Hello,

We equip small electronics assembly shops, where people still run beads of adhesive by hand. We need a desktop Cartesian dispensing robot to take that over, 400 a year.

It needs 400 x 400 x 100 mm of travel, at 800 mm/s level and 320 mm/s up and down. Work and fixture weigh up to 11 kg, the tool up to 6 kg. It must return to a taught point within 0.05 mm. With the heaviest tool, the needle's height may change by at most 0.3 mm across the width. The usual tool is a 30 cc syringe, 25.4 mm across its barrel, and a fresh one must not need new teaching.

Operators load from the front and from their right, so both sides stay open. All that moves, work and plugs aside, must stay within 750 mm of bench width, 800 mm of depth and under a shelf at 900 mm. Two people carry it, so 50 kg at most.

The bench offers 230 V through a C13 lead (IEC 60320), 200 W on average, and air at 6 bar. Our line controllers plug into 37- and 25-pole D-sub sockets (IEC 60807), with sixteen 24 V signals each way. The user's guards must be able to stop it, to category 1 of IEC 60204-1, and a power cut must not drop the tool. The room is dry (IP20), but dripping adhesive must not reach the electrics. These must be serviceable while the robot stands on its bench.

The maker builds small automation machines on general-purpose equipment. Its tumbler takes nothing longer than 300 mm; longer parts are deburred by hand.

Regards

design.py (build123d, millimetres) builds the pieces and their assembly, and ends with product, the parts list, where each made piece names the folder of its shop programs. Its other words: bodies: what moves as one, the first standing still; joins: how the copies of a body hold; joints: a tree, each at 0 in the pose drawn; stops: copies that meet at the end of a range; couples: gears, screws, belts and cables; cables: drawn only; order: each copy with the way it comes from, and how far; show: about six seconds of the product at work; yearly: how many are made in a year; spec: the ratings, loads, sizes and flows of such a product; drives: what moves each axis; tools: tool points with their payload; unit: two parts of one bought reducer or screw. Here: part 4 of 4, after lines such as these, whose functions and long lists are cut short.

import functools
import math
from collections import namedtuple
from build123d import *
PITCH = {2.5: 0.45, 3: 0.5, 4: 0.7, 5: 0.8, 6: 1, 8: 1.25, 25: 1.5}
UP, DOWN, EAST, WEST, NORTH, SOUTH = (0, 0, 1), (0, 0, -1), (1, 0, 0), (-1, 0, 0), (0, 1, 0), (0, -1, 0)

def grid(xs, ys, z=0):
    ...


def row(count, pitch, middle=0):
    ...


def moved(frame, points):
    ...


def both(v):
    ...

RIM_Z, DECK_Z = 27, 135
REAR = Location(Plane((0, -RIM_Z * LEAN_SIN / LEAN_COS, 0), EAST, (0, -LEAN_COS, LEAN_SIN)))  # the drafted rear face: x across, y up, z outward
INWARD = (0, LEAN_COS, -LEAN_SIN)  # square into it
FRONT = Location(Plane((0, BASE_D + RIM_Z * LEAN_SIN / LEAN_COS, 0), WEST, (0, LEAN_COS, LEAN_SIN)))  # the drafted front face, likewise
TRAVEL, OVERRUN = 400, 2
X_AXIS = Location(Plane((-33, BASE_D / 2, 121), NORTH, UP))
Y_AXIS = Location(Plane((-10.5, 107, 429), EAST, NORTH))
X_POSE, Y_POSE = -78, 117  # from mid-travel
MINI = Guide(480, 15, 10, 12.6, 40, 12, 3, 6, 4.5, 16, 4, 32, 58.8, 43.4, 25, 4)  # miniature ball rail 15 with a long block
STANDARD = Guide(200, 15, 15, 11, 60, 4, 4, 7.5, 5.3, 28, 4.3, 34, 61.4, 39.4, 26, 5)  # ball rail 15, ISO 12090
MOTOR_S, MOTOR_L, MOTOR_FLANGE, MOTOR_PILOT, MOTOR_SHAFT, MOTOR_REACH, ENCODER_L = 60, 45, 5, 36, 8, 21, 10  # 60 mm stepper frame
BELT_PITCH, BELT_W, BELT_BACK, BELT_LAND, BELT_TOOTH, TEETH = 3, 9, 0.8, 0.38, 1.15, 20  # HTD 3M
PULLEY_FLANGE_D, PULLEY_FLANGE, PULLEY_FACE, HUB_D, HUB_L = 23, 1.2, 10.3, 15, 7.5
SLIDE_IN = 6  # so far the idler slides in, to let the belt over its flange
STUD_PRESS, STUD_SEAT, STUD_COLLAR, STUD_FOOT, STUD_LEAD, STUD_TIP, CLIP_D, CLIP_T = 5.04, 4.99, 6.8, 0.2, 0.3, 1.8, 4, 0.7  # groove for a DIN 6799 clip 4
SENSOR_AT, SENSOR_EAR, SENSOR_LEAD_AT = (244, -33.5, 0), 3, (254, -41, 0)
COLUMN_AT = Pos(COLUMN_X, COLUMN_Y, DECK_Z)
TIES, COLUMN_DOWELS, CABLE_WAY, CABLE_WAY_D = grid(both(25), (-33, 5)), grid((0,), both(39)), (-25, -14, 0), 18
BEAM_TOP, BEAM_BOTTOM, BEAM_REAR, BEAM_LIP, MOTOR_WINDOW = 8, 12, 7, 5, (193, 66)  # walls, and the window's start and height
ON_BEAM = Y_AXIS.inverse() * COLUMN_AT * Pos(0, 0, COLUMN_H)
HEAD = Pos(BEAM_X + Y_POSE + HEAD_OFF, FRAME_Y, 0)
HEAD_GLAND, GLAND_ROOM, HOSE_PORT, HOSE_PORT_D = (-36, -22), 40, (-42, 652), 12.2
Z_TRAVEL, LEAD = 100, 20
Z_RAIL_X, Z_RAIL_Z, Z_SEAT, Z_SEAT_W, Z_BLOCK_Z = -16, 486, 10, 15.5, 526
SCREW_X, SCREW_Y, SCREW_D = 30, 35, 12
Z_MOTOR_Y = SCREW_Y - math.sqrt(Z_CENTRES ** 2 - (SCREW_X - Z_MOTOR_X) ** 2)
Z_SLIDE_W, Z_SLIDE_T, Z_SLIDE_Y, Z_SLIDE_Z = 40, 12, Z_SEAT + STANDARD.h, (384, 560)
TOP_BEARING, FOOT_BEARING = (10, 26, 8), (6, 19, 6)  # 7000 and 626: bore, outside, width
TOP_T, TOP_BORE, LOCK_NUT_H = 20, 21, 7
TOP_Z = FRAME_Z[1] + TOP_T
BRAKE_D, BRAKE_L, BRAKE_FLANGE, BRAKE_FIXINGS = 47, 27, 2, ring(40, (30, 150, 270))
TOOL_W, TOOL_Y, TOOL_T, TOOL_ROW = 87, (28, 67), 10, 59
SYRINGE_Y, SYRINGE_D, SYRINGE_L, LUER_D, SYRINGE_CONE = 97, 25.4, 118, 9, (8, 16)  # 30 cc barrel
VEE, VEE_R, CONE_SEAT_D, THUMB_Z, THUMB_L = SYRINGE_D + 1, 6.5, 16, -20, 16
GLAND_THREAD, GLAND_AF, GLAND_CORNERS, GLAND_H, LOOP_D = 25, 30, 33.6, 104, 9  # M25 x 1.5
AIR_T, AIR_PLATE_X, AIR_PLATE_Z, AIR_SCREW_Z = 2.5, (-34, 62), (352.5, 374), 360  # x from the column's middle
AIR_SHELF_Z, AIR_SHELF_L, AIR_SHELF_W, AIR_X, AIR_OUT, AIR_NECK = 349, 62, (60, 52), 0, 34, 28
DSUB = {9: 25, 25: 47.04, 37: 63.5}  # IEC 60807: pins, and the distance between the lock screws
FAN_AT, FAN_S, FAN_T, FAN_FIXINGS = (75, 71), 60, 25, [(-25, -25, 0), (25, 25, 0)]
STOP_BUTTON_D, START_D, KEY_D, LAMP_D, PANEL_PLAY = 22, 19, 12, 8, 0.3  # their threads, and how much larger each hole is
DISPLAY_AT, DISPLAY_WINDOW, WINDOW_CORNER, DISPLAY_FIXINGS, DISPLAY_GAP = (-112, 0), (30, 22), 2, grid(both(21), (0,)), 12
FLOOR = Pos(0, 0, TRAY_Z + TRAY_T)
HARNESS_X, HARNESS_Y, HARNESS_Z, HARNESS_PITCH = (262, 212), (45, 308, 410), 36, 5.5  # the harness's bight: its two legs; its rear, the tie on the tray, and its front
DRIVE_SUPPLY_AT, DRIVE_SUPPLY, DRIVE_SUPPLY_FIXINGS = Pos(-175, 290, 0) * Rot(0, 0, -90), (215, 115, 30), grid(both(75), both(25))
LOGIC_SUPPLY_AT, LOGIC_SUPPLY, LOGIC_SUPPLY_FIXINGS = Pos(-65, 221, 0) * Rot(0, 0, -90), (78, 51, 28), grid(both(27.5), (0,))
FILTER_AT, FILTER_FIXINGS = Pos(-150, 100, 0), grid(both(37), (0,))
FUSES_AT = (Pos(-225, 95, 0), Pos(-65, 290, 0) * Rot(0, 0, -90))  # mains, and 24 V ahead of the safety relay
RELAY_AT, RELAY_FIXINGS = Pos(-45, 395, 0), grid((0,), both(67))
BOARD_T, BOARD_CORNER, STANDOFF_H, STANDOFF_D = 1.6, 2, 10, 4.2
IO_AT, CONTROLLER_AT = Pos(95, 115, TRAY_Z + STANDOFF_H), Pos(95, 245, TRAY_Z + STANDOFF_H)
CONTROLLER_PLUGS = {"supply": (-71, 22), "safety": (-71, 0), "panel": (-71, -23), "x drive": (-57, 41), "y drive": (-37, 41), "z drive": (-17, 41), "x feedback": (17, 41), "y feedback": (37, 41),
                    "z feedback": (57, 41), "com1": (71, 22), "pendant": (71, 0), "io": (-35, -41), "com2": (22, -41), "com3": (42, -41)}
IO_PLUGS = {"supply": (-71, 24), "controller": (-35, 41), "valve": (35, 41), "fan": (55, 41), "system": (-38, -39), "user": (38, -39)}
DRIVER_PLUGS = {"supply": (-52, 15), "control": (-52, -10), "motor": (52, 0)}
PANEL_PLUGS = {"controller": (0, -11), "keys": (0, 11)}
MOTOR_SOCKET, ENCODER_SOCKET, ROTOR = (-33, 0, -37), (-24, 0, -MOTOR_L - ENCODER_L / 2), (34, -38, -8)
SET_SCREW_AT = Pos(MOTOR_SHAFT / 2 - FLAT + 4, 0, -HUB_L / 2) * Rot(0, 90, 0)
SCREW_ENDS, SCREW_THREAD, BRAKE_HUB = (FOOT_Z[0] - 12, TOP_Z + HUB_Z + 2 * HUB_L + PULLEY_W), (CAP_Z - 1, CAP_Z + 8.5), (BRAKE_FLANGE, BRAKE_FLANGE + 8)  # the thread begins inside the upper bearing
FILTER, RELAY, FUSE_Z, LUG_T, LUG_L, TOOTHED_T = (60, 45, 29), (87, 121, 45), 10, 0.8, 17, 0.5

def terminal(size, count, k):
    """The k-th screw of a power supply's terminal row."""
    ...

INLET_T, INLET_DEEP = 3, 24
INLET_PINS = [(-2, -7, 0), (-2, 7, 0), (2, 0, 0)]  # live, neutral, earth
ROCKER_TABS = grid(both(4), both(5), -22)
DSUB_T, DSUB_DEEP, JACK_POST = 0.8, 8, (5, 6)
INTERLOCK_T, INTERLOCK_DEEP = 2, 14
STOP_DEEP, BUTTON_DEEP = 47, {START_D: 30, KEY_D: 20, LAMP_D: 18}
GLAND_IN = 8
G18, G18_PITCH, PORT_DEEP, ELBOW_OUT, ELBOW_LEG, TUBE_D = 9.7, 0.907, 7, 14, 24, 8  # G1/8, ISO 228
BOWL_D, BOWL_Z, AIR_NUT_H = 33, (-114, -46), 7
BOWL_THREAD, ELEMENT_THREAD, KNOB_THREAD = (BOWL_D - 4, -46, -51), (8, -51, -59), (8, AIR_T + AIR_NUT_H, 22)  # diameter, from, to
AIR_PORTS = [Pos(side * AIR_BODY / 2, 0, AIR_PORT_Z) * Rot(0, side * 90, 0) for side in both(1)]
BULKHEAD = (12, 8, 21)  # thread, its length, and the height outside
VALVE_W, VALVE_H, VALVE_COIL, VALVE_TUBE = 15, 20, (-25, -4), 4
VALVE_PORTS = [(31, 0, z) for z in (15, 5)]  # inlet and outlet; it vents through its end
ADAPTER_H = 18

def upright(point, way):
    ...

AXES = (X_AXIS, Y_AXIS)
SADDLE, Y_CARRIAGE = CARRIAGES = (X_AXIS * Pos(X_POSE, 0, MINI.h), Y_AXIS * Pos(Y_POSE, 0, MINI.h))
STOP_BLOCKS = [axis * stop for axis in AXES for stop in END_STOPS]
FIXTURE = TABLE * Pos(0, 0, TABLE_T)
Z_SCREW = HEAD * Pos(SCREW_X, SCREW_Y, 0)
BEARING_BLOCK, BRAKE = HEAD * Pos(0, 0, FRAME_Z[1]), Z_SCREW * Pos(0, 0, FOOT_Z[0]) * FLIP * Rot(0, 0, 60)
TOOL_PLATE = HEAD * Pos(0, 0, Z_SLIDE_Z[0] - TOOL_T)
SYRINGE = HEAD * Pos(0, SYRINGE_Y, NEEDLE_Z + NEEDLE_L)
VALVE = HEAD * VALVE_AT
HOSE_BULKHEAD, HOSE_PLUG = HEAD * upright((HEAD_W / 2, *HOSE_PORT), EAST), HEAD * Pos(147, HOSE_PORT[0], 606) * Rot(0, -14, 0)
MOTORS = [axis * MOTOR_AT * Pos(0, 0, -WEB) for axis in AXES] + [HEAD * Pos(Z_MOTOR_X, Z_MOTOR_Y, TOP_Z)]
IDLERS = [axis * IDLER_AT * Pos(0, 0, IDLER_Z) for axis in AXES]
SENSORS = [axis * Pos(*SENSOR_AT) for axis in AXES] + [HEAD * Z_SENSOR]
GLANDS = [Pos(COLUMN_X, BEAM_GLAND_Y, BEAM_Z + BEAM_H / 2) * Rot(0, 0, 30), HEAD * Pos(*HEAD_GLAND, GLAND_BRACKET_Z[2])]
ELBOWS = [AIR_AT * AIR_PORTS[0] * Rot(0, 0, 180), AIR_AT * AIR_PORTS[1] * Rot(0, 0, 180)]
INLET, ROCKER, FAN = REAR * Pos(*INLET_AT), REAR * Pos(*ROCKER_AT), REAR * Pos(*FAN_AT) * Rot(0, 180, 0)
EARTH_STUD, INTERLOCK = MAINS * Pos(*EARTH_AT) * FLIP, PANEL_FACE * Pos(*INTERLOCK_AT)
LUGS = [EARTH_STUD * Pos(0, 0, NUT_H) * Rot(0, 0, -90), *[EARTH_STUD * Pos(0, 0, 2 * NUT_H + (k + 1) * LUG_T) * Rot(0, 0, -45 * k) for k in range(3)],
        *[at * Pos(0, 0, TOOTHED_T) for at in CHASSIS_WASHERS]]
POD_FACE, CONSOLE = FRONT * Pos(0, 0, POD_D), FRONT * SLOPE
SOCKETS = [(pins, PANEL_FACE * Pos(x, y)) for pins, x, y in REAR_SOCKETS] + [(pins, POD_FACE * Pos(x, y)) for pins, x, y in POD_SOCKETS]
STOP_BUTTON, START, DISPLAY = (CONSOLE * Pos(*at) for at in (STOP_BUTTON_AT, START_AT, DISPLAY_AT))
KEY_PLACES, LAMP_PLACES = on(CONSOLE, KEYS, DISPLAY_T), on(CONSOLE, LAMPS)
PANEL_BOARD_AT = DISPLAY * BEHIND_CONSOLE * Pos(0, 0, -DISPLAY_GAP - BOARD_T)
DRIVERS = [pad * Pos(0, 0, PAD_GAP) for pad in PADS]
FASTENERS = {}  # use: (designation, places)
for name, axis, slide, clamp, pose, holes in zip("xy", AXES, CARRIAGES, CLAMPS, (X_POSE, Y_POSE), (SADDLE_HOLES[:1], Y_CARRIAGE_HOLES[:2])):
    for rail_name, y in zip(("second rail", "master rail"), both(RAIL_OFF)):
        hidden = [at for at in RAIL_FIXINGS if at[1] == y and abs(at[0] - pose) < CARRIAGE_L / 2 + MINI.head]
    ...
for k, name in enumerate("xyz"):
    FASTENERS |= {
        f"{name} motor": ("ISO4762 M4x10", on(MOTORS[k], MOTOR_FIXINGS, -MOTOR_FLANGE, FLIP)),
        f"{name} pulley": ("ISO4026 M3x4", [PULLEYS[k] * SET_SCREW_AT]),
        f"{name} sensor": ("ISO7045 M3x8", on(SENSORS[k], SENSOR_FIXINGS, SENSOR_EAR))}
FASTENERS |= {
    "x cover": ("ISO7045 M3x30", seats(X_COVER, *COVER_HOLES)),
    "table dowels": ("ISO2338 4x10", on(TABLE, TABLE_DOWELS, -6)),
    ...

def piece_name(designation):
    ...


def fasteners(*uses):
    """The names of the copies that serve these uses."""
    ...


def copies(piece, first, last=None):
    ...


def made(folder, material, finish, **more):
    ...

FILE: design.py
def bought(name, material, finish, grams, *threads, **more):
    return {"bought": name, "material": material, "finish": finish, "grams": grams, **({"threads": list(threads)} if threads else {}), **more}


def thread(d, low, high, at=(0, 0), male=False, pitch=None):
    return {"male": male, "d": d, "pitch": pitch or PITCH[d], "from": [*at[:2], low], "to": [*at[:2], high]}


def thread_along(place, d, deep, pitch=None):
    return {"male": False, "d": d, "pitch": pitch or PITCH[d], "from": point(place), "to": point(place, 0, 0, -deep)}


def block_threads(g):
    return [thread(g.screw, g.h, g.h - g.deep, at) for at in grid(both(g.bolts / 2), both(g.bolts / 2))]


def point(frame, *at):
    return [round(v, 3) for v in (frame * Pos(*at) if at else frame).position]


def way(frame, along=UP):
    return [round(v, 5) for v in (frame * Pos(*along)).position - frame.position]


def put(names, along=None, travel=700, **more):
    names = [name if name[0] == "@" or name[-1].isdigit() and "-" in name else name + "-1" for name in (names.split(", ") if isinstance(names, str) else names)]
    return {"put": names, **({"from": list(along), "travel": travel} if along else {}), **more}


def ones(names):
    return put(names)["put"]


def drive(use, travel=700, **more):
    return put(fasteners(use), way(FASTENERS[use][1][0]), travel, **more)


def group(name, *steps):
    return {"group": name, "steps": list(steps)}


def on_stud(names):
    """One after the other onto a stud of the rear panel, from inside."""
    return [put([name], INWARD, 30) for name in ones(names)]


def motor_steps(k):
    name, n = "xyz"[k], k + 1
    return group(f"{name} motor", put(f"Motor stator-{n}, Motor rotor-{n}, Encoder-{n}"), put(f"Pulley-{n}", way(MOTORS[k])), drive(f"{name} pulley"))


def slider_of(k):
    name, n = "xy"[k], k + 1
    carriage_ = ones(("Saddle", "Y carriage")[k]) + [f"Belt clamp-{n}", f"Clamp plate-{n}", f"Home flag-{n}"]
    return copies("Ball block", 2 * n - 1, 2 * n) + carriage_ + fasteners(f"{name} blocks", f"{name} clamp", f"{name} clamp plate", f"{name} flag")


def belt_axis_groups(k):
    name, n, up = "xy"[k], k + 1, way(AXES[k])
    down = [-v for v in up]
    return [motor_steps(k),
            group(f"{name} wheel", put(f"Idler-{n}"), put(f"Idler inner ring-{2 * n - 1}, Idler outer ring-{2 * n - 1}", down), put(f"Idler spacer-{n}", up),
                  put(f"Idler inner ring-{2 * n}, Idler outer ring-{2 * n}", up)),
            group(f"{name} idler", put(f"Idler slide-{n}"), put(f"Idler stud-{n}", up), put(f"@{name} wheel", up), put(f"Idler clip-{n}", way(AXES[k], WEST))),
            group(f"{name} belt", put(f"Belt clamp-{n}"), put(f"Axis belt-{n}", in_place="wound"), put(f"Clamp plate-{n}", way(AXES[k], SOUTH)), drive(f"{name} clamp plate")),
            *[group(f"stop {m}", put(f"Stop block-{m}"), put(copies("Bumper", 2 * m - 1, 2 * m), way(STOP_BLOCKS[m - 1], WEST))) for m in (2 * n - 1, 2 * n)],
            group(f"{name} carriage", put(("Saddle", "Y carriage")[k]), put(f"Home flag-{n}", way(AXES[k], EAST)), drive(f"{name} flag"))]


def belt_axis_steps(k):
    """The master rail is screwed to its shoulder; the second rail's screws are tightened last, as the carriage is run along it."""
    name, n, up = "xy"[k], k + 1, way(AXES[k])
    idler = [f"{piece}-{n}" for piece in ("Idler", "Idler spacer", "Idler clip", "Idler stud", "Idler slide")] + [copy for ring_ in ("inner", "outer") for copy in copies(f"Idler {ring_} ring", 2 * n - 1, 2 * n)]
    along = way(AXES[k], (-math.copysign(80, (X_POSE, Y_POSE)[k]), 0, 0))
    return [*[put(f"Rail-{m}, Ball block-{m}", up) for m in (2 * n - 1, 2 * n)], drive(f"{name} master rail"), drive(f"{name} master rail, under the block", aside={f"Ball block-{2 * n}": along}),
            put(f"@{name} motor", [-v for v in up]), drive(f"{name} motor"), put(f"Jack block-{n}", up), drive(f"{name} jack block"), put(f"@{name} idler", up),
            put(f"@{name} belt", up, aside=dict.fromkeys(idler, way(AXES[k], (SLIDE_IN, 0, 0)))), drive(f"{name} jack", 45), drive(f"{name} idler"), put(f"Home sensor-{n}", up), drive(f"{name} sensor"),
            put(f"@{name} carriage", up), drive(f"{name} blocks"), drive(f"{name} clamp"),
            drive(f"{name} second rail"), drive(f"{name} second rail, under the block", aside=dict.fromkeys(slider_of(k), along)),
            *[put(f"@stop {m}", up) for m in (2 * n - 1, 2 * n)], drive(f"{name} stops")]


def lead(d, colour, *corners, body="frame"):
    """A cable laid straight from corner to corner, with bends of three and a half diameters."""
    corners = [Vector(*c) for c in corners]
    ways = [(b - a).normalized() for a, b in zip(corners, corners[1:])]
    through = [(corners[0], ways[0])]
    for corner, before, after in zip(corners[1:], ways, ways[1:]):
        reach = 3.5 * d * math.tan(math.radians(before.get_angle(after)) / 2)
        through += [(corner - before * reach, before), (corner + after * reach, after)]
    through.append((corners[-1], ways[-1]))
    return {"d": d, "finish": f"{colour} plastic", "through": [[body, [round(v, 2) for v in at], [round(v, 3) for v in along]] for at, along in through]}


def hose(d, finish, start, end, *stations):
    """A cable that hangs free through stations (body, point), leaving along start and arriving along end."""
    points = [Vector(*at) for _, at in stations]
    ways = [Vector(*start), *[(b - a).normalized() + (c - b).normalized() for a, b, c in zip(points, points[1:], points[2:])], Vector(*end)]
    return {"d": d, "finish": finish, "through": [[body, list(at), [round(v, 3) for v in along.normalized()]] for (body, at), along in zip(stations, ways)]}


def rise(at, z):
    return at, (*tuple(at)[:2], z)


def drop(at, z):
    return rise(at, z)[::-1]


def out(frame, at, length, along=DOWN):
    """A terminal, and a point straight out from it."""
    return point(frame, *at), point(frame, *(Vector(*at) + Vector(*along) * length))


def plug(board, plugs, name):
    return point(board, *plugs[name], BOARD_T)


def controller(name):
    return plug(CONTROLLER_AT, CONTROLLER_PLUGS, name)


def lane(k):
    """The k-th lead's place in the harness: how far aside, and how high."""
    return (k % 3 - 1) * HARNESS_PITCH, HARNESS_Z + k // 3 * HARNESS_PITCH


def bight(k):
    """Along the base's side wall to the tie at its rear, and forward again to the tie on the tray."""
    aside, z = lane(k)
    (outer, inner), (rear, tie, front) = HARNESS_X, HARNESS_Y
    return [(outer + aside, front, z), (outer + aside, rear - aside, z), (inner - aside, rear - aside, z), (inner - aside, tie, z)]


def column_way(k, x, y):
    """Down through the column, at an offset within the cable way, and forward to the tie on the tray."""
    aside, z = lane(k)
    return [*[point(COLUMN_AT, CABLE_WAY[0] + x, CABLE_WAY[1] + y, at - DECK_Z) for at in (392, z)], (HARNESS_X[1] - aside, 130, z), bight(k)[-1]]


def from_tie(at, z):
    """From the tie on the tray, across and back to a plug behind it."""
    return (Vector(*at).X, HARNESS_Y[1], z), *drop(at, z)


DRIVE_TERMINALS = [point(FLOOR * DRIVE_SUPPLY_AT, *terminal(DRIVE_SUPPLY, 9, k)) for k in range(9)]  # L, N, earth, three minus, three plus
LOGIC_TERMINALS = [point(FLOOR * LOGIC_SUPPLY_AT, *terminal(LOGIC_SUPPLY, 5, k)) for k in range(5)]  # L, N, earth, minus, plus
RELAY_LEFT, RELAY_RIGHT = ([out(FLOOR * RELAY_AT, (side * RELAY[0] / 2, -30, z), 18, (side, 0, 0)) for z in row(6, 7, RELAY[2] / 2)] for side in both(1))
INLET_TABS = [out(INLET, (x, y, -INLET_DEEP), 14 + 8 * k) for k, (x, y, _) in enumerate(INLET_PINS)]
SWITCH_TABS = [out(ROCKER, tab, 16) for tab in ROCKER_TABS]
FUSE_TAGS = [out(FLOOR * at, (0, 20 * side, 5.4), 14, (0, side, 0)) for at in FUSES_AT for side in both(1)]
FILTER_TABS = [out(FLOOR * FILTER_AT, (x, side * (FILTER[1] / 2 + 10), 18), 14, (0, side, 0)) for side in both(1) for x in both(12)]
LUG_ENDS = [out(lug, (LUG_L, 0, 2), 14, EAST) for lug in LUGS]
SOCKET_TAILS = [out(at, (0, 0, -DSUB_DEEP), 24) for _, at in SOCKETS]
SENSOR_TAILS = [moved(axis, [(SENSOR_AT[0] + 3.2, SENSOR_AT[1] - 4.5, 9), (*SENSOR_LEAD_AT[:2], 9), (*SENSOR_LEAD_AT[:2], -22)]) for axis in AXES]
MOTOR_TAILS = [out(motor, Vector(*MOTOR_SOCKET) - (3, 0, 0), 18, WEST) for motor in MOTORS]
ENCODER_TAILS = [out(motor, ENCODER_SOCKET, 24, WEST) for motor in MOTORS]
VALVE_TAILS = [[point(VALVE, x + along, y, z) for along in (-10, 0, 10)] for x, y, z in VALVE_PORTS]
SERVICE_LOOP = [(38, -50, 636), (38, -56, 590), (34, -56, 535), (-5, -52, 502), (-36, -40, 522), (-5, -32, 546), (36, -36, 560), (44, -42, 600), (44, -29, 618)]  # under the Z motor
GLAND_TAILS = [point(at, 0, 0, 0) for at in GLANDS]
LIVE, NEUTRAL, EARTH, PLUS, MINUS, SIGNAL, POWER = "brown", "blue", "green", "red", "black", "grey", "black"
# Rails: mains 90 to 132 or 180 to 250 V, 200 VA on average: inlet, 3.15 A fuse in the live core, two-pole switch, filter, both supplies.
#   Earth: one lead in each lug. The inlet's lies alone under a nut of the stud; three more go from there to rear panel, tray and base, and one from the tray to the supplies.
#   24 V 14.6 A from the drive supply, for peaks of 10.4 A: 2 A direct to the I/O board (its 16 inputs and outputs, and the fan), and 8.4 A through an 8 A time-lag fuse to the safety relay.
#   Its two delayed contacts (8 A each) feed the drivers, 5.6 A to X and Y and 2.8 A to Z; each driver has a fuse and a soft start. Its instant contacts give RUN, 24 V 0.4 A, to drivers and I/O board.
#   5 V 5 A from the logic supply: the controller, and from it the panel board, the three encoders and the three home sensors.
# Motors: each has its own driver board (five H-bridges of 3.6 A, regulated to at most 1.4 A a phase), reached by ten cores of 0.2 mm2; Y and Z rise through the column, and Z goes on in the loop.
# Brake: 24 V 0.3 A from RUN, through a 0.5 A fuse and the Z driver's brake output, beside the Z motor's cores. Encoders and home sensors: the controller's three feedback plugs.
# Dispense valve: 24 V 0.08 A from RUN, through a 0.5 A fuse and an output of its own on the I/O board, through column and loop.
# Stop button (two channels) and interlock socket: the safety relay, whose monitor contact the controller reads. RUN goes at once: the valve vents, the brake closes, and each driver
#   ramps its motor down (0.25 s from full speed and load) and holds it. After 0.5 s the delayed contacts cut the drivers: stop category 1 of IEC 60204-1.
#   The axes can pinch, and run only with the user's light curtain or door switch, or a bridging plug, in the interlock socket.
# Air: the shop's supply goes into the left elbow, and through the filter-regulator into the yellow tube. The user's hose from there to the hose plug is off, and both ends stand free.
#   From the plug it goes through the bulkhead to the valve, which lets it onto the paste in the syringe, or vents the syringe.
# Slack: the leads from base, column and pod are tied at the base's rear and at the middle of the tray, so that the drawer comes out by 500 with all of them plugged in.
#   The valve's supply tube has a service loop, so that the head cover lifts clear of the head; it then slides along the loop cable.
CABLES = [
    lead(2.5, LIVE, *INLET_TABS[0], *FUSE_TAGS[0][::-1]),
    lead(2.5, LIVE, *FUSE_TAGS[1], (-242, 129, 36), (-242, 50, 41), *SWITCH_TABS[0][::-1]),
    lead(2.5, NEUTRAL, *INLET_TABS[1], *SWITCH_TABS[2][::-1]),
    lead(2.5, LIVE, *SWITCH_TABS[1], (-205, 54, 66), *FILTER_TABS[0][::-1]),
    lead(2.5, NEUTRAL, *SWITCH_TABS[3], (-190, 40, 70), *FILTER_TABS[1][::-1]),
    *[lead(2.5, colour, *FILTER_TABS[2 + k], *drop(DRIVE_TERMINALS[k], 58)) for k, colour in enumerate((LIVE, NEUTRAL))],
    *[lead(2.5, colour, *rise(DRIVE_TERMINALS[k], 52 + 3 * k), *drop(LOGIC_TERMINALS[k], 52 + 3 * k)) for k, colour in enumerate((LIVE, NEUTRAL, EARTH))],
    lead(2.5, EARTH, *INLET_TABS[2], (-165, 54, 75), (-165, 30, 80), *LUG_ENDS[0][::-1]),
    lead(2.5, EARTH, *LUG_ENDS[1], (-90, 42, 17), (100, 42, 17), *LUG_ENDS[7][::-1]),
    lead(2.5, EARTH, *LUG_ENDS[2], (-123, 36, 50), *LUG_ENDS[4][::-1]),
    lead(2.5, EARTH, *LUG_ENDS[3], (-225, 120, 52), (-225, HARNESS_Y[1], 52), (-258, HARNESS_Y[1], 52), (-258, 125, 52), *LUG_ENDS[6][::-1]),
    lead(2.5, EARTH, *LUG_ENDS[5], (-123, 75, 56), (-170, 150, 56), *drop(DRIVE_TERMINALS[2], 56)),
    lead(2.5, PLUS, *rise(DRIVE_TERMINALS[6], 50), (-104, 215, 50), *FUSE_TAGS[2][::-1]),
    lead(2.5, PLUS, *FUSE_TAGS[3], (16, 325, 18), *RELAY_RIGHT[0][::-1]),
    lead(2.5, MINUS, *rise(DRIVE_TERMINALS[3], 52), *RELAY_LEFT[5][::-1]),
    *[lead(2, colour, *rise(DRIVE_TERMINALS[k], 61), *drop(Vector(*plug(IO_AT, IO_PLUGS, "supply")) + (0, y, 0), 61)) for colour, k, y in ((MINUS, 4, 0), (PLUS, 7, -4))],
    lead(2, PLUS, *RELAY_RIGHT[1], (4, 300, 40), (4, 180, 48), *drop(Vector(*plug(IO_AT, IO_PLUGS, "supply")) + (0, 4, 0), 48)),
    *[lead(2, colour, *rise(LOGIC_TERMINALS[k], 58), *drop(Vector(*controller("supply")) + (0, y, 0), 58)) for colour, k, y in ((MINUS, 3, -2), (PLUS, 4, 2))],
    lead(4, SIGNAL, *out(INTERLOCK, (0, 0, -INTERLOCK_DEEP), 24), (-104, 150, 36), *RELAY_LEFT[2][::-1]),
    lead(4, SIGNAL, *out(STOP_BUTTON, (0, 0, -STOP_DEEP), 14), (205, 530, 60), *bight(0), (17, HARNESS_Y[1], 34), *RELAY_RIGHT[2][::-1]),
    lead(3, SIGNAL, *RELAY_RIGHT[3], (10, 290, 50), *drop(controller("safety"), 50)),
    *[lead(4, POWER, *RELAY_RIGHT[k], *drop(plug(driver, DRIVER_PLUGS, "supply"), 60)) for k, driver in zip((5, 5, 4), DRIVERS)],
    *[lead(3.5, SIGNAL, *rise(controller(f"{name} drive"), 56), *drop(plug(driver, DRIVER_PLUGS, "control"), 56)) for name, driver in zip("xyz", DRIVERS)],
    lead(3.5, SIGNAL, *rise(controller("io"), 52), *drop(plug(IO_AT, IO_PLUGS, "controller"), 52)),
    *[lead(1.5, colour, *out(FAN, (-FAN_S / 2, side, FAN_T / 2), 14, WEST), (125, 60, 71 + side), *drop(Vector(*plug(IO_AT, IO_PLUGS, "fan")) + (side, 0, 0), 50)) for colour, side in ((MINUS, -1), (PLUS, 1))],
    *[lead(5, SIGNAL, *SOCKET_TAILS[k], *drop(plug(IO_AT, IO_PLUGS, name), 70)) for k, name in enumerate(("system", "user"))],
    *[lead(3, SIGNAL, *SOCKET_TAILS[2 + k], (150, 70, 52), *drop(controller(name), 52)) for k, name in enumerate(("com3", "com2"))],
    *[lead(4, SIGNAL, *SOCKET_TAILS[4 + k], (170, 545, 42), *bight(1 + k), *from_tie(controller(name), 44)) for k, name in enumerate(("com1", "pendant"))],
    lead(3.5, SIGNAL, *out(PANEL_BOARD_AT, (*PANEL_PLUGS["controller"], 0), 16), (150, 545, 66), *bight(3), *from_tie(controller("panel"), 44)),
    *[lead(1.3, colour, *out(at, (0, side, -BUTTON_DEEP[d]), 40 - BUTTON_DEEP[d]), *out(PANEL_BOARD_AT, (PANEL_PLUGS["keys"][0] + 2 * side, PANEL_PLUGS["keys"][1], 0), 16)[::-1])
      for d, places in ((START_D, [START]), (KEY_D, KEY_PLACES), (LAMP_D, LAMP_PLACES)) for at in places for colour, side in ((MINUS, -2), (PLUS, 2))],
    lead(5, POWER, *MOTOR_TAILS[0], (210, 462, 78), *bight(4), *drop(plug(DRIVERS[0], DRIVER_PLUGS, "motor"), 60)),
    lead(3, SIGNAL, *ENCODER_TAILS[0], (10, 455, 72), (210, 455, 72), *bight(5), *drop(controller("x feedback"), 48)),
    lead(2, SIGNAL, *SENSOR_TAILS[0], (210, 468, 82), *bight(6), *drop(controller("x feedback"), 48)),
    lead(4, POWER, *MOTOR_TAILS[1], (168, 74, 405), *column_way(7, 0, -5), *drop(plug(DRIVERS[1], DRIVER_PLUGS, "motor"), 58)),
    lead(3, SIGNAL, *ENCODER_TAILS[1], (163, 72, 410), *column_way(8, 5, 0), *drop(controller("y feedback"), 48)),
    lead(2, SIGNAL, *SENSOR_TAILS[1], (180, 88, 468), (180, 84, 405), *column_way(9, 0, 6), *drop(controller("y feedback"), 48)),
    lead(4, POWER, *rise(GLAND_TAILS[0], 461.5), (178, 73, 461.5), (178, 73, 410), *column_way(10, -5, -1), *drop(plug(DRIVERS[2], DRIVER_PLUGS, "motor"), 58)),
    lead(4, SIGNAL, *rise(GLAND_TAILS[0], 461.5), (178, 79, 461.5), (178, 79, 410), *column_way(11, 0, 1), *drop(controller("z feedback"), 48)),
    *[lead(1.5, colour, *rise(GLAND_TAILS[0], 461.5), (176, 82 + side, 461.5), (176, 82 + side, 410), *column_way(k, 4.5 * side, 5), *from_tie(Vector(*plug(IO_AT, IO_PLUGS, "valve")) + (side, 0, 0), 56))
      for colour, k, side in ((MINUS, 12, 1), (PLUS, 13, -1))],
    hose(LOOP_D, "black rubber", UP, DOWN, ("head", GLAND_TAILS[1]), ("head", point(GLANDS[1], 0, 0, GLAND_H - 16)), ("head", (43, 92, 795)), ("head", (33, 42, 756)), ("head", (21, 18, 666)), ("head", (21, 10, 552)), ("head", (62, 5, 460)),
         ("frame", (141, 0, 434)), ("frame", (209, 0, 484)), ("frame", (228, 16, 560)), ("frame", (223, 42, 592)), ("frame", point(GLANDS[0], 0, 0, GLAND_H - 22)), ("frame", GLAND_TAILS[0])),
    lead(4, POWER, *rise(GLAND_TAILS[1], 650), point(HEAD, -48, -26, 630), point(HEAD, -48, Z_MOTOR_Y, 600), point(MOTORS[2], MOTOR_SOCKET[0] - 3, 0, MOTOR_SOCKET[2]), body="head"),
    lead(3, SIGNAL, *rise(GLAND_TAILS[1], 650), point(HEAD, -50, -18, 630), point(HEAD, -50, Z_MOTOR_Y, 570), point(MOTORS[2], *ENCODER_SOCKET), body="head"),
    lead(2, SIGNAL, *rise(GLAND_TAILS[1], 650), point(HEAD, -20, -12, 629), point(HEAD, -22, 8, 634), point(HEAD, -41, 20, 625), point(SENSORS[2], 3.2, -4.5, 9), body="head"),
    lead(2.5, POWER, *rise(GLAND_TAILS[1], 655), point(HEAD, 48, -8, 655), point(HEAD, 55.5, SCREW_Y, 635), point(HEAD, 55.5, SCREW_Y, 430), point(BRAKE * Rot(0, 0, -60), BRAKE_D / 2, 0, 16), body="head"),
    *[lead(1.5, colour, *rise(GLAND_TAILS[1], 655), point(HEAD, 38 + side, -55, 655), *out(VALVE, (sum(VALVE_COIL) / 2, -side, VALVE_H - 1), 32, UP)[::-1], body="head") for colour, side in ((MINUS, 2), (PLUS, -2))],
    hose(TUBE_D, "#d9a95c plastic", UP, (-0.35, 0.15, 1), ("frame", point(ELBOWS[1], ELBOW_LEG - 12, 0, ELBOW_OUT)), ("frame", (251.5, 9, 348)), ("frame", (240, 17, 432)), ("frame", (236, 24, 500)), ("frame", (221, 32, 553))),

    hose(7, "black rubber", (1, 0, -0.3), way(HOSE_PLUG, DOWN), ("head", point(HOSE_BULKHEAD, 0, 0, BULKHEAD[2])), ("head", point(HEAD, 116, HOSE_PORT[0], 635)), ("head", point(HOSE_PLUG)), ("head", point(HOSE_PLUG, 0, 0, -10))),
    # the plug's tether
    hose(2, "black rubber", (1, 0, -0.3), way(HOSE_PLUG, DOWN), ("head", point(HEAD, 68, HOSE_PORT[0], HOSE_PORT[1] - 14)), ("head", point(HEAD, 116, HOSE_PORT[0], 629)), ("head", point(HOSE_PLUG, -5, 0, 0))),
    hose(VALVE_TUBE, "blue plastic", WEST, DOWN, ("head", point(HOSE_BULKHEAD, 0, 0, -BULKHEAD[1])), *[("head", point(HEAD, *at)) for at in SERVICE_LOOP], *[("head", at) for at in VALVE_TAILS[0][::-1]]),
    hose(VALVE_TUBE, "blue plastic", UP, DOWN, *[("head", at) for at in VALVE_TAILS[1]], ("head", point(HEAD, 44, -5, 620)), ("head", point(HEAD, 49, 10, 636)),
         *[("head", point(HEAD, 54.6, 25, z)) for z in (620, 600, 420, 385, 372)], ("head", point(HEAD, 62, 62, 345)), ("tool", point(HEAD, 50, 97, 443)), ("tool", point(HEAD, 22, 97, 491)), ("tool", point(SYRINGE, 0, 0, SYRINGE_L + ADAPTER_H))),
]

AL, EXTRUDED, SHEET, STRONG_SHEET, GALVANISED = "aluminium 6061-T6", "aluminium 6063-T6", "steel DC01", "structural steel S355", "galvanised steel DX51D"
WHITE, CREAM, CHAMPAGNE, NATURAL = "#e6e1dc paint", "#dcd8c8 paint", "#94857a anodised aluminium", "anodised aluminium"
MOTOR = "five-phase stepper motor 60 x 45, 0.8 N m, 1.4 A, with encoder"
MINI_GUIDE, Z_GUIDE_NAME = "profile rail and carriage miniature 15, long, 480 long, 6.37 kN", "profile rail and carriage 15, standard, 200 long, 11.4 kN"
BALL_SCREW, TOP_BEARING_NAME, BRAKE_NAME = "ball screw and nut 12 x 20, thread 160 long", "angular contact ball bearing 7000", "spring-applied holding brake 0.75 N m, 24 V 7 W, bore 6, 47 x 27, flange"
AIR_SET, FAN_NAME, INTERLOCK_NAME = "air filter-regulator G1/8 with gauge, 10 bar", "axial fan 60 x 60 x 25, 24 V 2 W, 38 m3/h", "circular flange socket, 4 poles"
STOP_NAME, START_NAME, KEY_NAME, LAMP_NAME = "emergency stop switch, 22 mm, two NC contacts", "panel push button 19 mm, momentary", "panel push button 12 mm, momentary", "panel indicator lamp 8 mm, LED, 5 V"
DRIVE_SUPPLY_NAME, LOGIC_SUPPLY_NAME, FILTER_NAME = "switching power supply 24 V 350 W", "switching power supply 5 V 25 W", "mains line filter 250 V 3 A"
BELT_SPEED, Z_SPEED, BELT_RATIO, SCREW_RATIO = 800, 320, 360 / (TEETH * BELT_PITCH), -360 / LEAD
# from bumper to bumper; the controller's limits lie OVERRUN inside them
RANGES = {"x": [side - X_POSE for side in both(TRAVEL / 2 + OVERRUN)], "y": [side - Y_POSE for side in both(TRAVEL / 2 + OVERRUN)], "z": [-Z_TRAVEL - OVERRUN, OVERRUN]}


product = {
    "name": "Desktop Cartesian dispensing robot",
    "yearly": 400,
    "pieces": {
        "Base": made("base", "aluminium A356", WHITE),
        "Tray": made("tray", GALVANISED, "zinc steel"),
        "Tray runner": made("tray_runner", GALVANISED, "zinc steel"),
        "Rear panel": made("rear_panel", SHEET, WHITE),
        "Mains plate": made("mains_plate", GALVANISED, "#77726c zinc steel"),
        "Pod": made("pod", "ABS V0", "#e6e1dc plastic"),
        "Display plate": made("display_plate", "acrylic", "clear"),
        "Column": made("column", EXTRUDED, "#a99f96 anodised aluminium"),
        "Beam": made("beam", EXTRUDED, CHAMPAGNE, threads=[thread_along(upright(at, NORTH), 8, BEAM_BOTTOM) for at in moved(ON_BEAM, TIES)]),
        "End cap": made("end_cap", EXTRUDED, CHAMPAGNE),
        "Motor cap": made("motor_cap", EXTRUDED, CHAMPAGNE),
        "Beam strip": made("beam_strip", "stainless steel 304", "stainless steel"),
        "Motor hatch": made("motor_hatch", "aluminium 5052-H32", CHAMPAGNE),
        "Idler stud": made("idler_stud", "stainless steel 303", "stainless steel"),
        "Idler slide": made("idler_slide", "mild steel S235", "blackened steel"),
        "Jack block": made("jack_block", AL, "aluminium"),
        "Belt clamp": made("belt_clamp", AL, "aluminium"),
        "Clamp plate": made("clamp_plate", STRONG_SHEET, "blackened steel"),
        "Stop block": made("stop_block", AL, "aluminium"),
        "Home flag": made("home_flag", GALVANISED, "zinc steel"),
        "Saddle": made("saddle", AL, NATURAL),
        "Cover post": made("cover_post", AL, "#d8d4cc paint"),
        "X cover": made("x_cover", STRONG_SHEET, "#e9e8dc paint"),
        "Table": made("table", AL, NATURAL),
        "Fixture plate": made("fixture_plate", AL, "#a9aca6 anodised aluminium"),
        "Fixture stop": made("fixture_stop", AL, "#a9aca6 anodised aluminium"),
        "Y carriage": made("y_carriage", AL, NATURAL),
        "Z frame": made("z_frame", EXTRUDED, NATURAL),
        "Z slide": made("z_slide", AL, NATURAL),
        "Z flag": made("z_flag", GALVANISED, "zinc steel"),
        "Nut bracket": made("nut_bracket", AL, "aluminium"),
        "Bearing block": made("bearing_block", AL, "aluminium"),
        "Bearing cap": made("bearing_cap", GALVANISED, "zinc steel"),
        "Brake block": made("brake_block", AL, "aluminium"),
        "Motor plate": made("motor_plate", "mild steel S235", "zinc steel"),
        "Gland bracket": made("gland_bracket", GALVANISED, "zinc steel"),
        "Head cover": made("head_cover", SHEET, CREAM),
        "Head front": made("head_front", SHEET, CREAM),
        "Head guard": made("head_guard", STRONG_SHEET, CREAM),
        "Tool plate": made("tool_plate", AL, NATURAL),
        "Syringe holder": made("syringe_holder", AL, NATURAL),
        "Air bracket": made("air_bracket", GALVANISED, "#8a877c zinc steel"),
        "Heat sink": made("heat_sink", EXTRUDED, "black anodised aluminium"),
        "Controller board": made("controller_board", "FR4", "green plastic"),
        "IO board": made("io_board", "FR4", "green plastic"),
        "Driver board": made("driver_board", "FR4", "green plastic"),
        "Panel board": made("panel_board", "FR4", "green plastic"),
        "Foot": bought("rubber foot 38 x 25, screw hole M6, 36 kg", "rubber", "black rubber", 28),
        "Rail": bought(MINI_GUIDE, "bearing steel", "steel", 490),
        "Ball block": bought(MINI_GUIDE, "bearing steel", "steel", 92, *block_threads(MINI)),
        "Z rail": bought(Z_GUIDE_NAME, "bearing steel", "steel", 290),
        "Z ball block": bought(Z_GUIDE_NAME, "bearing steel", "steel", 180, *block_threads(STANDARD)),
        "Motor stator": bought(MOTOR, "steel", "black paint", 450),
        "Motor rotor": bought(MOTOR, "steel", "steel", 150),
        "Encoder": bought(MOTOR, "pc", "black plastic", 25),
        "Pulley": bought("timing pulley HTD 3M, 20 teeth, 9 mm belt, bore 8", "aluminium", "aluminium", 10, thread_along(SET_SCREW_AT, 3, HUB_D / 2 - MOTOR_SHAFT / 2)),
        "Plain pulley": bought("timing pulley HTD 3M, 20 teeth, 9 mm belt, bore 8, without flanges", "aluminium", "aluminium", 9, thread_along(SET_SCREW_AT, 3, HUB_D / 2 - MOTOR_SHAFT / 2)),
        "Idler": bought("toothed idler pulley HTD 3M, 20 teeth, 9 mm belt, bore 11", "aluminium", "aluminium", 6),
        "Idler inner ring": {"bought": "BEARING 685"},
        "Idler outer ring": {"bought": "BEARING 685"},
        "Idler spacer": bought("bearing spacer 5.1 x 6.8 x 2.7", "steel", "steel", 0.3),
        "Idler clip": {"bought": f"DIN6799 {CLIP_D}"},
        "Axis belt": bought("timing belt round-tooth 3 mm, 9 wide, endless, 984 long, 328 teeth", "rubber", "black rubber", 22, flexible=True),
        "Z belt": bought("timing belt round-tooth 3 mm, 9 wide, endless, 204 long, 68 teeth", "rubber", "black rubber", 5, flexible=True),
        "Home sensor": bought("slotted optical sensor 5 mm, 5 V", "pbt", "black plastic", 3),
        "Bumper": bought("urethane pad 18 x 8 x 16, 90 Shore A", "rubber", "black rubber", 2.7),
        "Long bumper": bought("urethane pad 18 x 8 x 28, 90 Shore A", "rubber", "black rubber", 4.7),
        "Ball screw": bought(BALL_SCREW, "bearing steel", "steel", 172, thread(TOP_BEARING[0], *SCREW_THREAD, male=True, pitch=1)),
        "Ball nut": bought(BALL_SCREW, "bearing steel", "steel", 130),
        "Top inner ring": bought(TOP_BEARING_NAME, "bearing steel", "steel", 6),
        "Top outer ring": bought(TOP_BEARING_NAME, "bearing steel", "steel", 13),
        "Bearing nut": bought("self-locking bearing lock nut M10x1", "steel", "blackened steel", 7, thread(TOP_BEARING[0], 0, LOCK_NUT_H, pitch=1)),
        "Foot inner ring": {"bought": "BEARING 626"},
        "Foot outer ring": {"bought": "BEARING 626"},
        "Brake": bought(BRAKE_NAME, "steel", "zinc steel", 200),
        "Brake disc": bought(BRAKE_NAME, "steel", "black plastic", 13),
        "Cable gland": bought("spiral cable gland M25x1.5", "pa6", "black plastic", 45, thread(GLAND_THREAD, 0, -GLAND_IN, male=True)),
        "Gland nut": bought("gland lock nut M25x1.5", "brass", "nickel", 8, thread(GLAND_THREAD, 0, -3.5)),
        "Hose bulkhead": bought("bulkhead hose union M12x1.5", "pa6", "black plastic", 14, thread(BULKHEAD[0], 0, -BULKHEAD[1], male=True, pitch=1.5)),
        "Bulkhead nut": bought("gland lock nut M12x1.5", "brass", "nickel", 2, thread(BULKHEAD[0], 0, -2.8, pitch=1.5)),
        "Dispense valve": bought("miniature solenoid valve 3/2, closed at rest, push-in ports for 4 mm tube, 8 bar, 24 V 2 W", "pbt", "dark grey plastic", 40),
        "Hose plug": bought("quick coupling plug for a 7 mm hose", "pa6", "black plastic", 11),
        "Thumb screw": bought("knurled thumb screw M4 x 16, with collar, head 16 x 9.5", "stainless steel 303", "stainless steel", 9, thread(4, 0, -THUMB_L, male=True)),
        "Syringe": bought("30 cc syringe set with adapter and luer needle", "PP", "clear", 14),
        "Needle": bought("30 cc syringe set with adapter and luer needle", "PP", "green plastic", 1),
        "Syringe adapter": bought("30 cc syringe set with adapter and luer needle", "acetal", "blue plastic", 14),
        "Regulator": bought(AIR_SET, "aluminium", "#d9d2bf paint", 170, thread(AIR_NECK, 0, AIR_T + AIR_NUT_H, male=True, pitch=1), *[thread_along(at, G18, PORT_DEEP, G18_PITCH) for at in AIR_PORTS],
                            *[thread(*size, male=True, pitch=1) for size in (BOWL_THREAD, ELEMENT_THREAD, KNOB_THREAD)]),
        "Regulator knob": bought(AIR_SET, "acetal", "black plastic", 10, thread(*KNOB_THREAD, pitch=1)),
        "Regulator nut": bought("fluted panel nut M28x1", "acetal", "black plastic", 5, thread(AIR_NECK, 0, AIR_NUT_H, pitch=1)),
        "Filter bowl": bought(AIR_SET, "pc", "clear", 18, thread(6, BOWL_Z[0], BOWL_Z[0] + 6), thread(*BOWL_THREAD, pitch=1)),
        "Filter element": bought(AIR_SET, "PP", "#c58a8a plastic", 8, thread(*ELEMENT_THREAD, pitch=1)),
        "Filter drain": bought("drain cock M6", "acetal", "dark grey plastic", 2, thread(6, 0, 5, male=True)),
        "Air elbow": bought("swivel elbow G1/8 for 8 mm tube", "pbt", "white plastic", 12, thread(G18, 0, 1 - PORT_DEEP, male=True, pitch=G18_PITCH)),
        "Mains inlet": bought("mains inlet C14 with screw flange, 250 V 10 A", "pa6", "black plastic", 12),
        "Mains switch": bought("rectangular rocker switch 28 x 19, 2-pole, 10 A 250 V", "pa6", "black plastic", 8),
        "Earth lug": bought("crimp ring terminal M4, 0.5-1.5 mm2", "copper", "tin", 1),
        "Toothed washer": bought("toothed lock washer DIN 6797 A, M4", "spring steel", "zinc steel", 0.1),
        "Fan frame": bought(FAN_NAME, "pbt", "black plastic", 38),
        "Fan rotor": bought(FAN_NAME, "pbt", "dark grey plastic", 26),
        "Interlock socket": bought(INTERLOCK_NAME, "zinc", "nickel", 12),
        "Interlock insert": bought(INTERLOCK_NAME, "pbt", "black plastic", 6),
        **{f"Socket {pins}": bought(f"D-sub socket, {pins} poles", "steel", "nickel", pins // 4 + 2) for pins in DSUB},
        **{f"Socket insert {pins}": bought(f"D-sub socket, {pins} poles", "pbt", "black plastic", pins // 4) for pins in DSUB},
        "Jack post": bought("D-sub jack post M3 / 4-40", "brass", "nickel", 1, thread(3, 0, -JACK_POST[1], male=True)),
        "Stop button": bought(STOP_NAME, "pa6", "yellow plastic", 14, thread(STOP_BUTTON_D, 0, -13, male=True, pitch=1.5)),
        "Stop button head": bought(STOP_NAME, "pa6", "red plastic", 14),
        "Stop button nut": bought(STOP_NAME, "pa6", "grey plastic", 4, thread(STOP_BUTTON_D, 0, -5, pitch=1.5)),
        "Stop button contacts": bought(STOP_NAME, "pa6", "grey plastic", 28),
        "Start button": bought(START_NAME, "pa6", "green plastic", 14, thread(START_D, 0, -16, male=True, pitch=1)),
        "Start button nut": bought(START_NAME, "brass", "nickel", 3, thread(START_D, 0, -3, pitch=1)),
        "Select button": bought(KEY_NAME, "stainless steel 304", "stainless steel", 6, thread(KEY_D, 0, -12, male=True, pitch=0.75)),
        "Select button nut": bought(KEY_NAME, "brass", "nickel", 1, thread(KEY_D, 0, -3, pitch=0.75)),
        "Lamp": bought(LAMP_NAME, "pc", "green plastic", 2, thread(LAMP_D, 0, -16, male=True, pitch=0.75)),
        "Lamp nut": bought(LAMP_NAME, "brass", "nickel", 0.6, thread(LAMP_D, 0, -2, pitch=0.75)),
        "Board spacer": bought("brass spacer M3 x 12, tapped through", "brass", "nickel", 2, thread(3, 0, -DISPLAY_GAP)),
        "Thermal pad": bought("thermal pad 0.6 mm, 3 W/mK", "silicone", "grey rubber", 4.5),
        "Drive supply terminals": bought(DRIVE_SUPPLY_NAME, "pa6", "black plastic", 20),
        "Logic supply terminals": bought(LOGIC_SUPPLY_NAME, "pa6", "black plastic", 10),
        "Filter terminals": bought(FILTER_NAME, "pa6", "black plastic", 3),
        "Drive supply": bought(DRIVE_SUPPLY_NAME, "aluminium", "aluminium", 740, *[thread(4, 0, 4, at) for at in DRIVE_SUPPLY_FIXINGS]),
        "Logic supply": bought(LOGIC_SUPPLY_NAME, "aluminium", "aluminium", 160, *[thread(3, 0, 3, at) for at in LOGIC_SUPPLY_FIXINGS]),
        "Line filter": bought(FILTER_NAME, "steel", "tin", 130),
        "Fuse holder": bought("chassis fuse holder 5 x 20, 250 V 10 A", "pa6", "black plastic", 3),
        "Fuse": bought("fuse 5 x 20, T 3.15 A 250 V", "glass", "clear", 1),
        "Drive fuse": bought("fuse 5 x 20, T 8 A 250 V", "glass", "clear", 1),
        "Safety relay": bought("safety relay 24 V, two channels, two instant contacts and two delayed by 0.5 s, 8 A each", "pa6", "yellow plastic", 350),
        **{piece_name(kind): {"bought": kind} for kind, _ in FASTENERS.values()},
    },
    "bodies": {
        "frame": [],
        "table": slider_of(0) + ones("Table, Fixture plate, Fixture stop") + fasteners("table dowels", "table", "fixture", "fixture stop washer", "fixture stop"),
        "head": slider_of(1) + ones("Z frame, Z rail, Bearing block, Bearing cap, Top outer ring-1, Top outer ring-2, Brake block, Foot outer ring, Brake, Motor plate, Motor stator-3, Encoder-3, Z belt, "
                                    "Home sensor-3, Bumper-9, Long bumper, Gland bracket, Cable gland-2, Gland nut, Head cover, Head front, Head guard, Dispense valve, Hose bulkhead, Bulkhead nut, Hose plug")
        + fasteners("head dowels", "head", "z rail", "z rail, under the block", "brake block", "brake", "bearing block dowels", "bearing block", "bearing cap", "motor plate", "z motor", "z sensor",
                    "gland bracket", "head cover, left", "head cover, right", "head guard", "valve"),
        "tool": ones("Z ball block, Z slide, Z flag, Nut bracket, Ball nut, Tool plate, Syringe holder, Thumb screw, Syringe, Needle, Syringe adapter")
        + fasteners("z slide", "z flag", "ball nut", "nut bracket", "tool plate dowels", "tool plate", "holder dowels", "holder"),
        "z screw": ones("Ball screw, Plain pulley, Bearing nut, Top inner ring-1, Top inner ring-2, Foot inner ring, Brake disc") + fasteners("screw pulley"),
        **{f"{name} rotor": [f"Motor rotor-{n}", f"Pulley-{n}"] + fasteners(f"{name} pulley") for n, name in enumerate("xyz", 1)},
        **{f"{name} idler": [f"Idler-{n}"] + copies("Idler outer ring", 2 * n - 1, 2 * n) for n, name in enumerate("xy", 1)},
    },
    "joins": [  # the screws of pulleys, idler slides, belt clamps, ball blocks, ball nut and stop blocks are set with thread locker, which is not listed
        ["Head front-1", "Head cover-1", "weld"], ["Mains switch-1", "Mains plate-1", "snap"], ["Fuse-1", "Fuse holder-1", "snap"], ["Drive fuse-1", "Fuse holder-2", "snap"],
        ["Foot inner ring-1", "Ball screw-1", "press"],
        *[[f"Bumper-{n}", f"Stop block-{(n + 1) // 2}", "glue"] for n in range(1, 9)], ["Bumper-9", "Brake block-1", "glue"], ["Long bumper-1", "Bearing block-1", "glue"],
        *[[f"Idler stud-{n}", f"Idler slide-{n}", "press"] for n in (1, 2)],
        *[[f"Idler outer ring-{n}", f"Idler-{(n + 1) // 2}", "press"] for n in (1, 2, 3, 4)],
        *[[pin, into, "press"] for use, into in (("table dowels", "Saddle-1"), ("head dowels", "Y carriage-1"), ("bearing block dowels", "Z frame-1"), ("column dowels", "Base-1"), ("beam dowels", "Column-1"),
                                                 ("tool plate dowels", "Z slide-1"), ("holder dowels", "Syringe holder-1"), ("standoffs", "Tray-1"), ("tray nuts", "Tray-1"), ("fuse holder nuts", "Tray-1"),
                                                 ("mains plate nuts", "Mains plate-1"), ("mains plate stud", "Rear panel-1"), ("tab stud", "Rear panel-1"))
          for pin in fasteners(use)],
    ],
    "joints": [
        {"name": "x", "type": "slide", "on": "frame", "moves": "table", "at": point(SADDLE), "axis": way(X_AXIS, EAST), "range": RANGES["x"]},
        {"name": "y", "type": "slide", "on": "frame", "moves": "head", "at": point(Y_CARRIAGE), "axis": way(Y_AXIS, EAST), "range": RANGES["y"]},
        {"name": "z", "type": "slide", "on": "head", "moves": "tool", "at": point(HEAD, Z_RAIL_X, Z_SLIDE_Y, Z_BLOCK_Z), "axis": list(UP), "range": RANGES["z"]},
        {"name": "z screw", "type": "hinge", "on": "head", "moves": "z screw", "at": point(Z_SCREW, 0, 0, TOP_Z), "axis": list(UP)},
        *[{"name": f"{name} rotor", "type": "hinge", "on": base, "moves": f"{name} rotor", "at": point(motor), "axis": way(motor)} for name, base, motor in zip("xyz", ("frame", "frame", "head"), MOTORS)],
        *[{"name": f"{name} idler", "type": "hinge", "on": "frame", "moves": f"{name} idler", "at": point(at), "axis": way(at)} for name, at in zip("xy", IDLERS)],
    ],
    "stops": [{"joint": name, "at": end, "between": [slider, pad]}
              for name, slider, pads in (("x", "Saddle-1", "Bumper-1, Bumper-3"), ("y", "Y carriage-1", "Bumper-5, Bumper-7"), ("z", "Nut bracket-1", "Bumper-9, Long bumper")) for end, pad in zip(RANGES[name], ones(pads))],
    "couples": [
        # the clamp is no wheel: it grips one straight strand of the belt, and goes 60 mm for each turn of the pulley
        *[{"follows": f"{name} rotor", "drive": name, "ratio": BELT_RATIO, "between": [f"Pulley-{n}", f"Belt clamp-{n}"], "belt": f"Axis belt-{n}"} for n, name in enumerate("xy", 1)],
        *[{"follows": f"{name} idler", "drive": f"{name} rotor", "between": [f"Idler-{n}", f"Pulley-{n}"], "belt": f"Axis belt-{n}"} for n, name in enumerate("xy", 1)],
        {"follows": "z screw", "drive": "z", "ratio": SCREW_RATIO, "between": ["Ball screw-1", "Ball nut-1"], "unit": True},
        {"follows": "z rotor", "drive": "z screw", "between": ["Pulley-3", "Plain pulley-1"], "belt": "Z belt-1"},
    ],
    "drives": [  # 0.4 N m running and 0.8 N m holding, on a pulley of 60 mm a turn, or at 90% on a screw of 20 mm a turn, whose full load asks 0.2 N m of the brake
        {"joint": "x", "by": ["Motor stator-1", "Motor rotor-1"], "rated": 42, "peak": 84, "speed": BELT_SPEED},
        {"joint": "y", "by": ["Motor stator-2", "Motor rotor-2"], "rated": 42, "peak": 84, "speed": BELT_SPEED},
        {"joint": "z", "by": ["Motor stator-3", "Motor rotor-3"], "rated": 113, "peak": 226, "speed": Z_SPEED, "brake": True},
    ],
    "tools": [{"on": "Tool plate-1", "at": point(TOOL_PLATE, 0, TOOL_ROW, 0), "payload_kg": 6}, {"on": "Table-1", "at": point(FIXTURE), "payload_kg": 11}],
    "cables": CABLES,
    "order": [  # the belts are endless, and not wound: X and Y are laid over the flanges with the idler slid in, Z over the motor's pulley and then onto the plain one; then each is tensioned
        *belt_axis_groups(0), *belt_axis_groups(1), motor_steps(2),
        group("beam", put("Beam"), *belt_axis_steps(1), drive("head dowels"), put("Beam strip", NORTH), put("End cap", WEST), drive("end cap"), put("Motor cap", EAST), drive("strip"),
              put("Motor hatch", SOUTH), drive("hatch"), put("Cable gland-1", UP)),
        group("top", put("Bearing block"), put("Long bumper", DOWN)),
        group("foot", put("Brake block"), put("Bumper-9", UP)),
        group("screw", put("Ball screw, Ball nut"), put("Nut bracket", UP), drive("ball nut"), put("@top", UP), put("Top inner ring-1, Top outer ring-1", UP), put("Top inner ring-2, Top outer ring-2", UP),
              put("Bearing cap", UP), drive("bearing cap"), put("Bearing nut", UP), put("Plain pulley", UP), drive("screw pulley"), put("Foot inner ring, Foot outer ring", DOWN)),
        group("slide", put("Z slide"), drive("tool plate dowels")),
        group("holder", put("Syringe holder"), drive("holder dowels")),
        group("z drive", put("Motor plate"), put("@z motor", DOWN), drive("z motor")),
        group("head gland", put("Gland bracket"), put("Cable gland-2", UP), put("Gland nut", DOWN)),
        group("head", put("Z frame"), put("Z rail, Z ball block", NORTH), drive("z rail"), drive("z rail, under the block", aside={"Z ball block-1": [0, 0, -80]}),
              put("Home sensor-3", NORTH), drive("z sensor"), put("@slide", NORTH), drive("z slide"), put("Z flag", NORTH), drive("z flag"), put("@foot", NORTH), drive("brake block"),
              drive("bearing block dowels"), put("@screw", UP), drive("bearing block"), drive("nut bracket"), put("Brake, Brake disc", DOWN), drive("brake"),
              put("@z drive", UP), put("Z belt", in_place="wound"), drive("motor plate"), put("@head gland", UP), drive("gland bracket"), put("Dispense valve", SOUTH), drive("valve")),
        group("head cover", put("Head cover"), put("Head front", NORTH), put("Hose bulkhead", EAST), put("Bulkhead nut", WEST, 60)),
        group("fixture", put("Fixture plate"), put("Fixture stop", SOUTH), drive("fixture stop washer"), drive("fixture stop")),
        group("air set", put("Regulator"), put("Regulator knob", UP), put("Filter element", DOWN), put("Filter bowl", DOWN), put("Filter drain", DOWN), put("Air elbow-1", WEST), put("Air elbow-2", EAST)),
        group("mains", put("Mains plate"), drive("mains plate nuts"), put("Mains inlet", way(REAR)), drive("inlet"), put("Mains switch", way(REAR)), drive("earth stud"),
              *on_stud("Toothed washer-1"), drive("earth nut"), *on_stud("Earth lug-1, Toothed washer-2"), drive("earth lock nut"), *on_stud("Earth lug-2, Earth lug-3, Earth lug-4, Toothed washer-3"), drive("bonding nut")),
        group("rear panel", put("Rear panel"), put(fasteners("mains plate stud", "tab stud"), way(REAR)), put("@mains", way(REAR, DOWN)), drive("mains plate, inside"), drive("mains plate, outside"), put("Fan frame, Fan rotor", way(FAN)),
              *[put([nut], way(REAR, (side, 0, 0)), 30) for nut, side in zip(fasteners("fan nuts"), both(1))], drive("fan"),
              put("Interlock socket, Interlock insert", way(REAR)), drive("interlock"), drive("interlock nuts"),
              *[put(f"Socket {pins}-{n}, Socket insert {pins}-{n}", way(REAR)) for pins, n in ((37, 1), (25, 1), (9, 1), (9, 2))], put(copies("Jack post", 1, 8), way(REAR)), drive("rear sockets")),
        group("pod", put("Pod"), *[put(f"Socket {pins}-{n}, Socket insert {pins}-{n}", way(FRONT)) for pins, n in ((9, 3), (25, 2))], put(copies("Jack post", 9, 12), way(FRONT)), drive("pod sockets"),
              put("Stop button, Stop button head", way(CONSOLE)), put("Stop button nut", way(CONSOLE, DOWN)), put("Stop button contacts", way(CONSOLE, DOWN)), put("Start button", way(CONSOLE)),
              put("Start button nut", way(CONSOLE, DOWN)), put("Lamp-1, Lamp-2", way(CONSOLE)), put("Lamp nut-1, Lamp nut-2", way(CONSOLE, DOWN), 40), put("Display plate", way(CONSOLE)),
              put("Select button-1, Select button-2", way(CONSOLE)), put("Select button nut-1, Select button nut-2", way(CONSOLE, DOWN), 40), put("Board spacer-1, Board spacer-2", way(CONSOLE, DOWN)),
              drive("display"), put("Panel board", way(CONSOLE, DOWN), 40), drive("panel board")),
        group("tray", put("Tray"), put(fasteners("standoffs", "tray nuts", "fuse holder nuts"), DOWN), put("Controller board, IO board", UP), drive("boards"), put("Heat sink", UP), drive("heat sink"), put(copies("Thermal pad", 1, 3), UP),
              drive("driver washers"), put(copies("Driver board", 1, 3), UP), drive("drivers"), put("Drive supply, Drive supply terminals", UP), put("Logic supply, Logic supply terminals", UP),
              put("Line filter, Filter terminals-1, Filter terminals-2", UP), put("Fuse holder-1, Fuse holder-2, Safety relay, Toothed washer-4, Toothed washer-5", UP), put("Earth lug-5, Earth lug-6", UP),
              *[drive(use) for use in ("drive supply", "logic supply", "filter", "relay", "fuse holders", "tray earths")], put("Fuse, Drive fuse", UP),
              put("@rear panel", way(REAR)), drive("tab nut", 30), drive("screen stud"), *on_stud("Toothed washer-7, Earth lug-8"), drive("screen nut", 30)),
        put("Base"), *belt_axis_steps(0), put("Cover post-1, Cover post-2", UP), put("X cover", UP), drive("x cover"), drive("table dowels"), put("Table", UP), drive("table"), put("@fixture", UP), drive("fixture"),
        drive("column dowels"), put("Column", UP), put(fasteners("slot nuts"), UP), drive("beam dowels"), put("@beam", UP), put(fasteners("tie rods"), DOWN), drive("tie washers"), drive("tie nuts"),
        put("@head", NORTH), drive("head"), put("Head guard", DOWN, 40), drive("head guard"), put("@head cover", UP), drive("head cover, left"), drive("head cover, right"), put("Hose plug", DOWN, 40),
        put("Tool plate", DOWN, 100), drive("tool plate", 150), put("@holder", DOWN, 100), drive("holder", 150), put("Syringe, Needle, Syringe adapter", UP), put("Thumb screw", NORTH),
        put("Air bracket", SOUTH), drive("air bracket"), put("@air set", None, path=[[0, 0, -45], [0, -200, 0]]), put("Regulator nut", UP),
        put("Toothed washer-6", DOWN), put("Earth lug-7", DOWN), drive("base earth"), put("Tray runner-1, Tray runner-2", DOWN), drive("runners"), put(copies("Foot", 1, 4), DOWN), drive("feet"),
        put("@pod", way(FRONT)), drive("pod"), put("@tray", SOUTH), drive("rear panel"),  # the harness is plugged in while the drawer still lies behind the base
    ],
    "show": [
        {"move": {"x": 20, "y": -170}, "seconds": 1}, {"move": {"z": -99.5}, "seconds": 0.6}, {"move": {"y": -65}, "seconds": 0.7, "steady": True}, {"move": {"x": 130}, "seconds": 0.7, "steady": True},
        {"move": {"y": -170}, "seconds": 0.7, "steady": True}, {"move": {"x": 20}, "seconds": 0.7, "steady": True}, {"move": {"z": 0}, "seconds": 0.5}, {"move": {"x": 250, "y": -300}, "seconds": 1}, {"move": {"x": 0, "y": 0}, "seconds": 1},
    ],
    "spec": {"grams": 42000, "volts": 230, "watts": 200, "ip": 20,
             "flows": [{"of": "air", "bar": 6, "in": point(ELBOWS[0], ELBOW_LEG - 2, 0, ELBOW_OUT), "out": point(ELBOWS[1], ELBOW_LEG - 2, 0, ELBOW_OUT), "bore": 4}]},
}
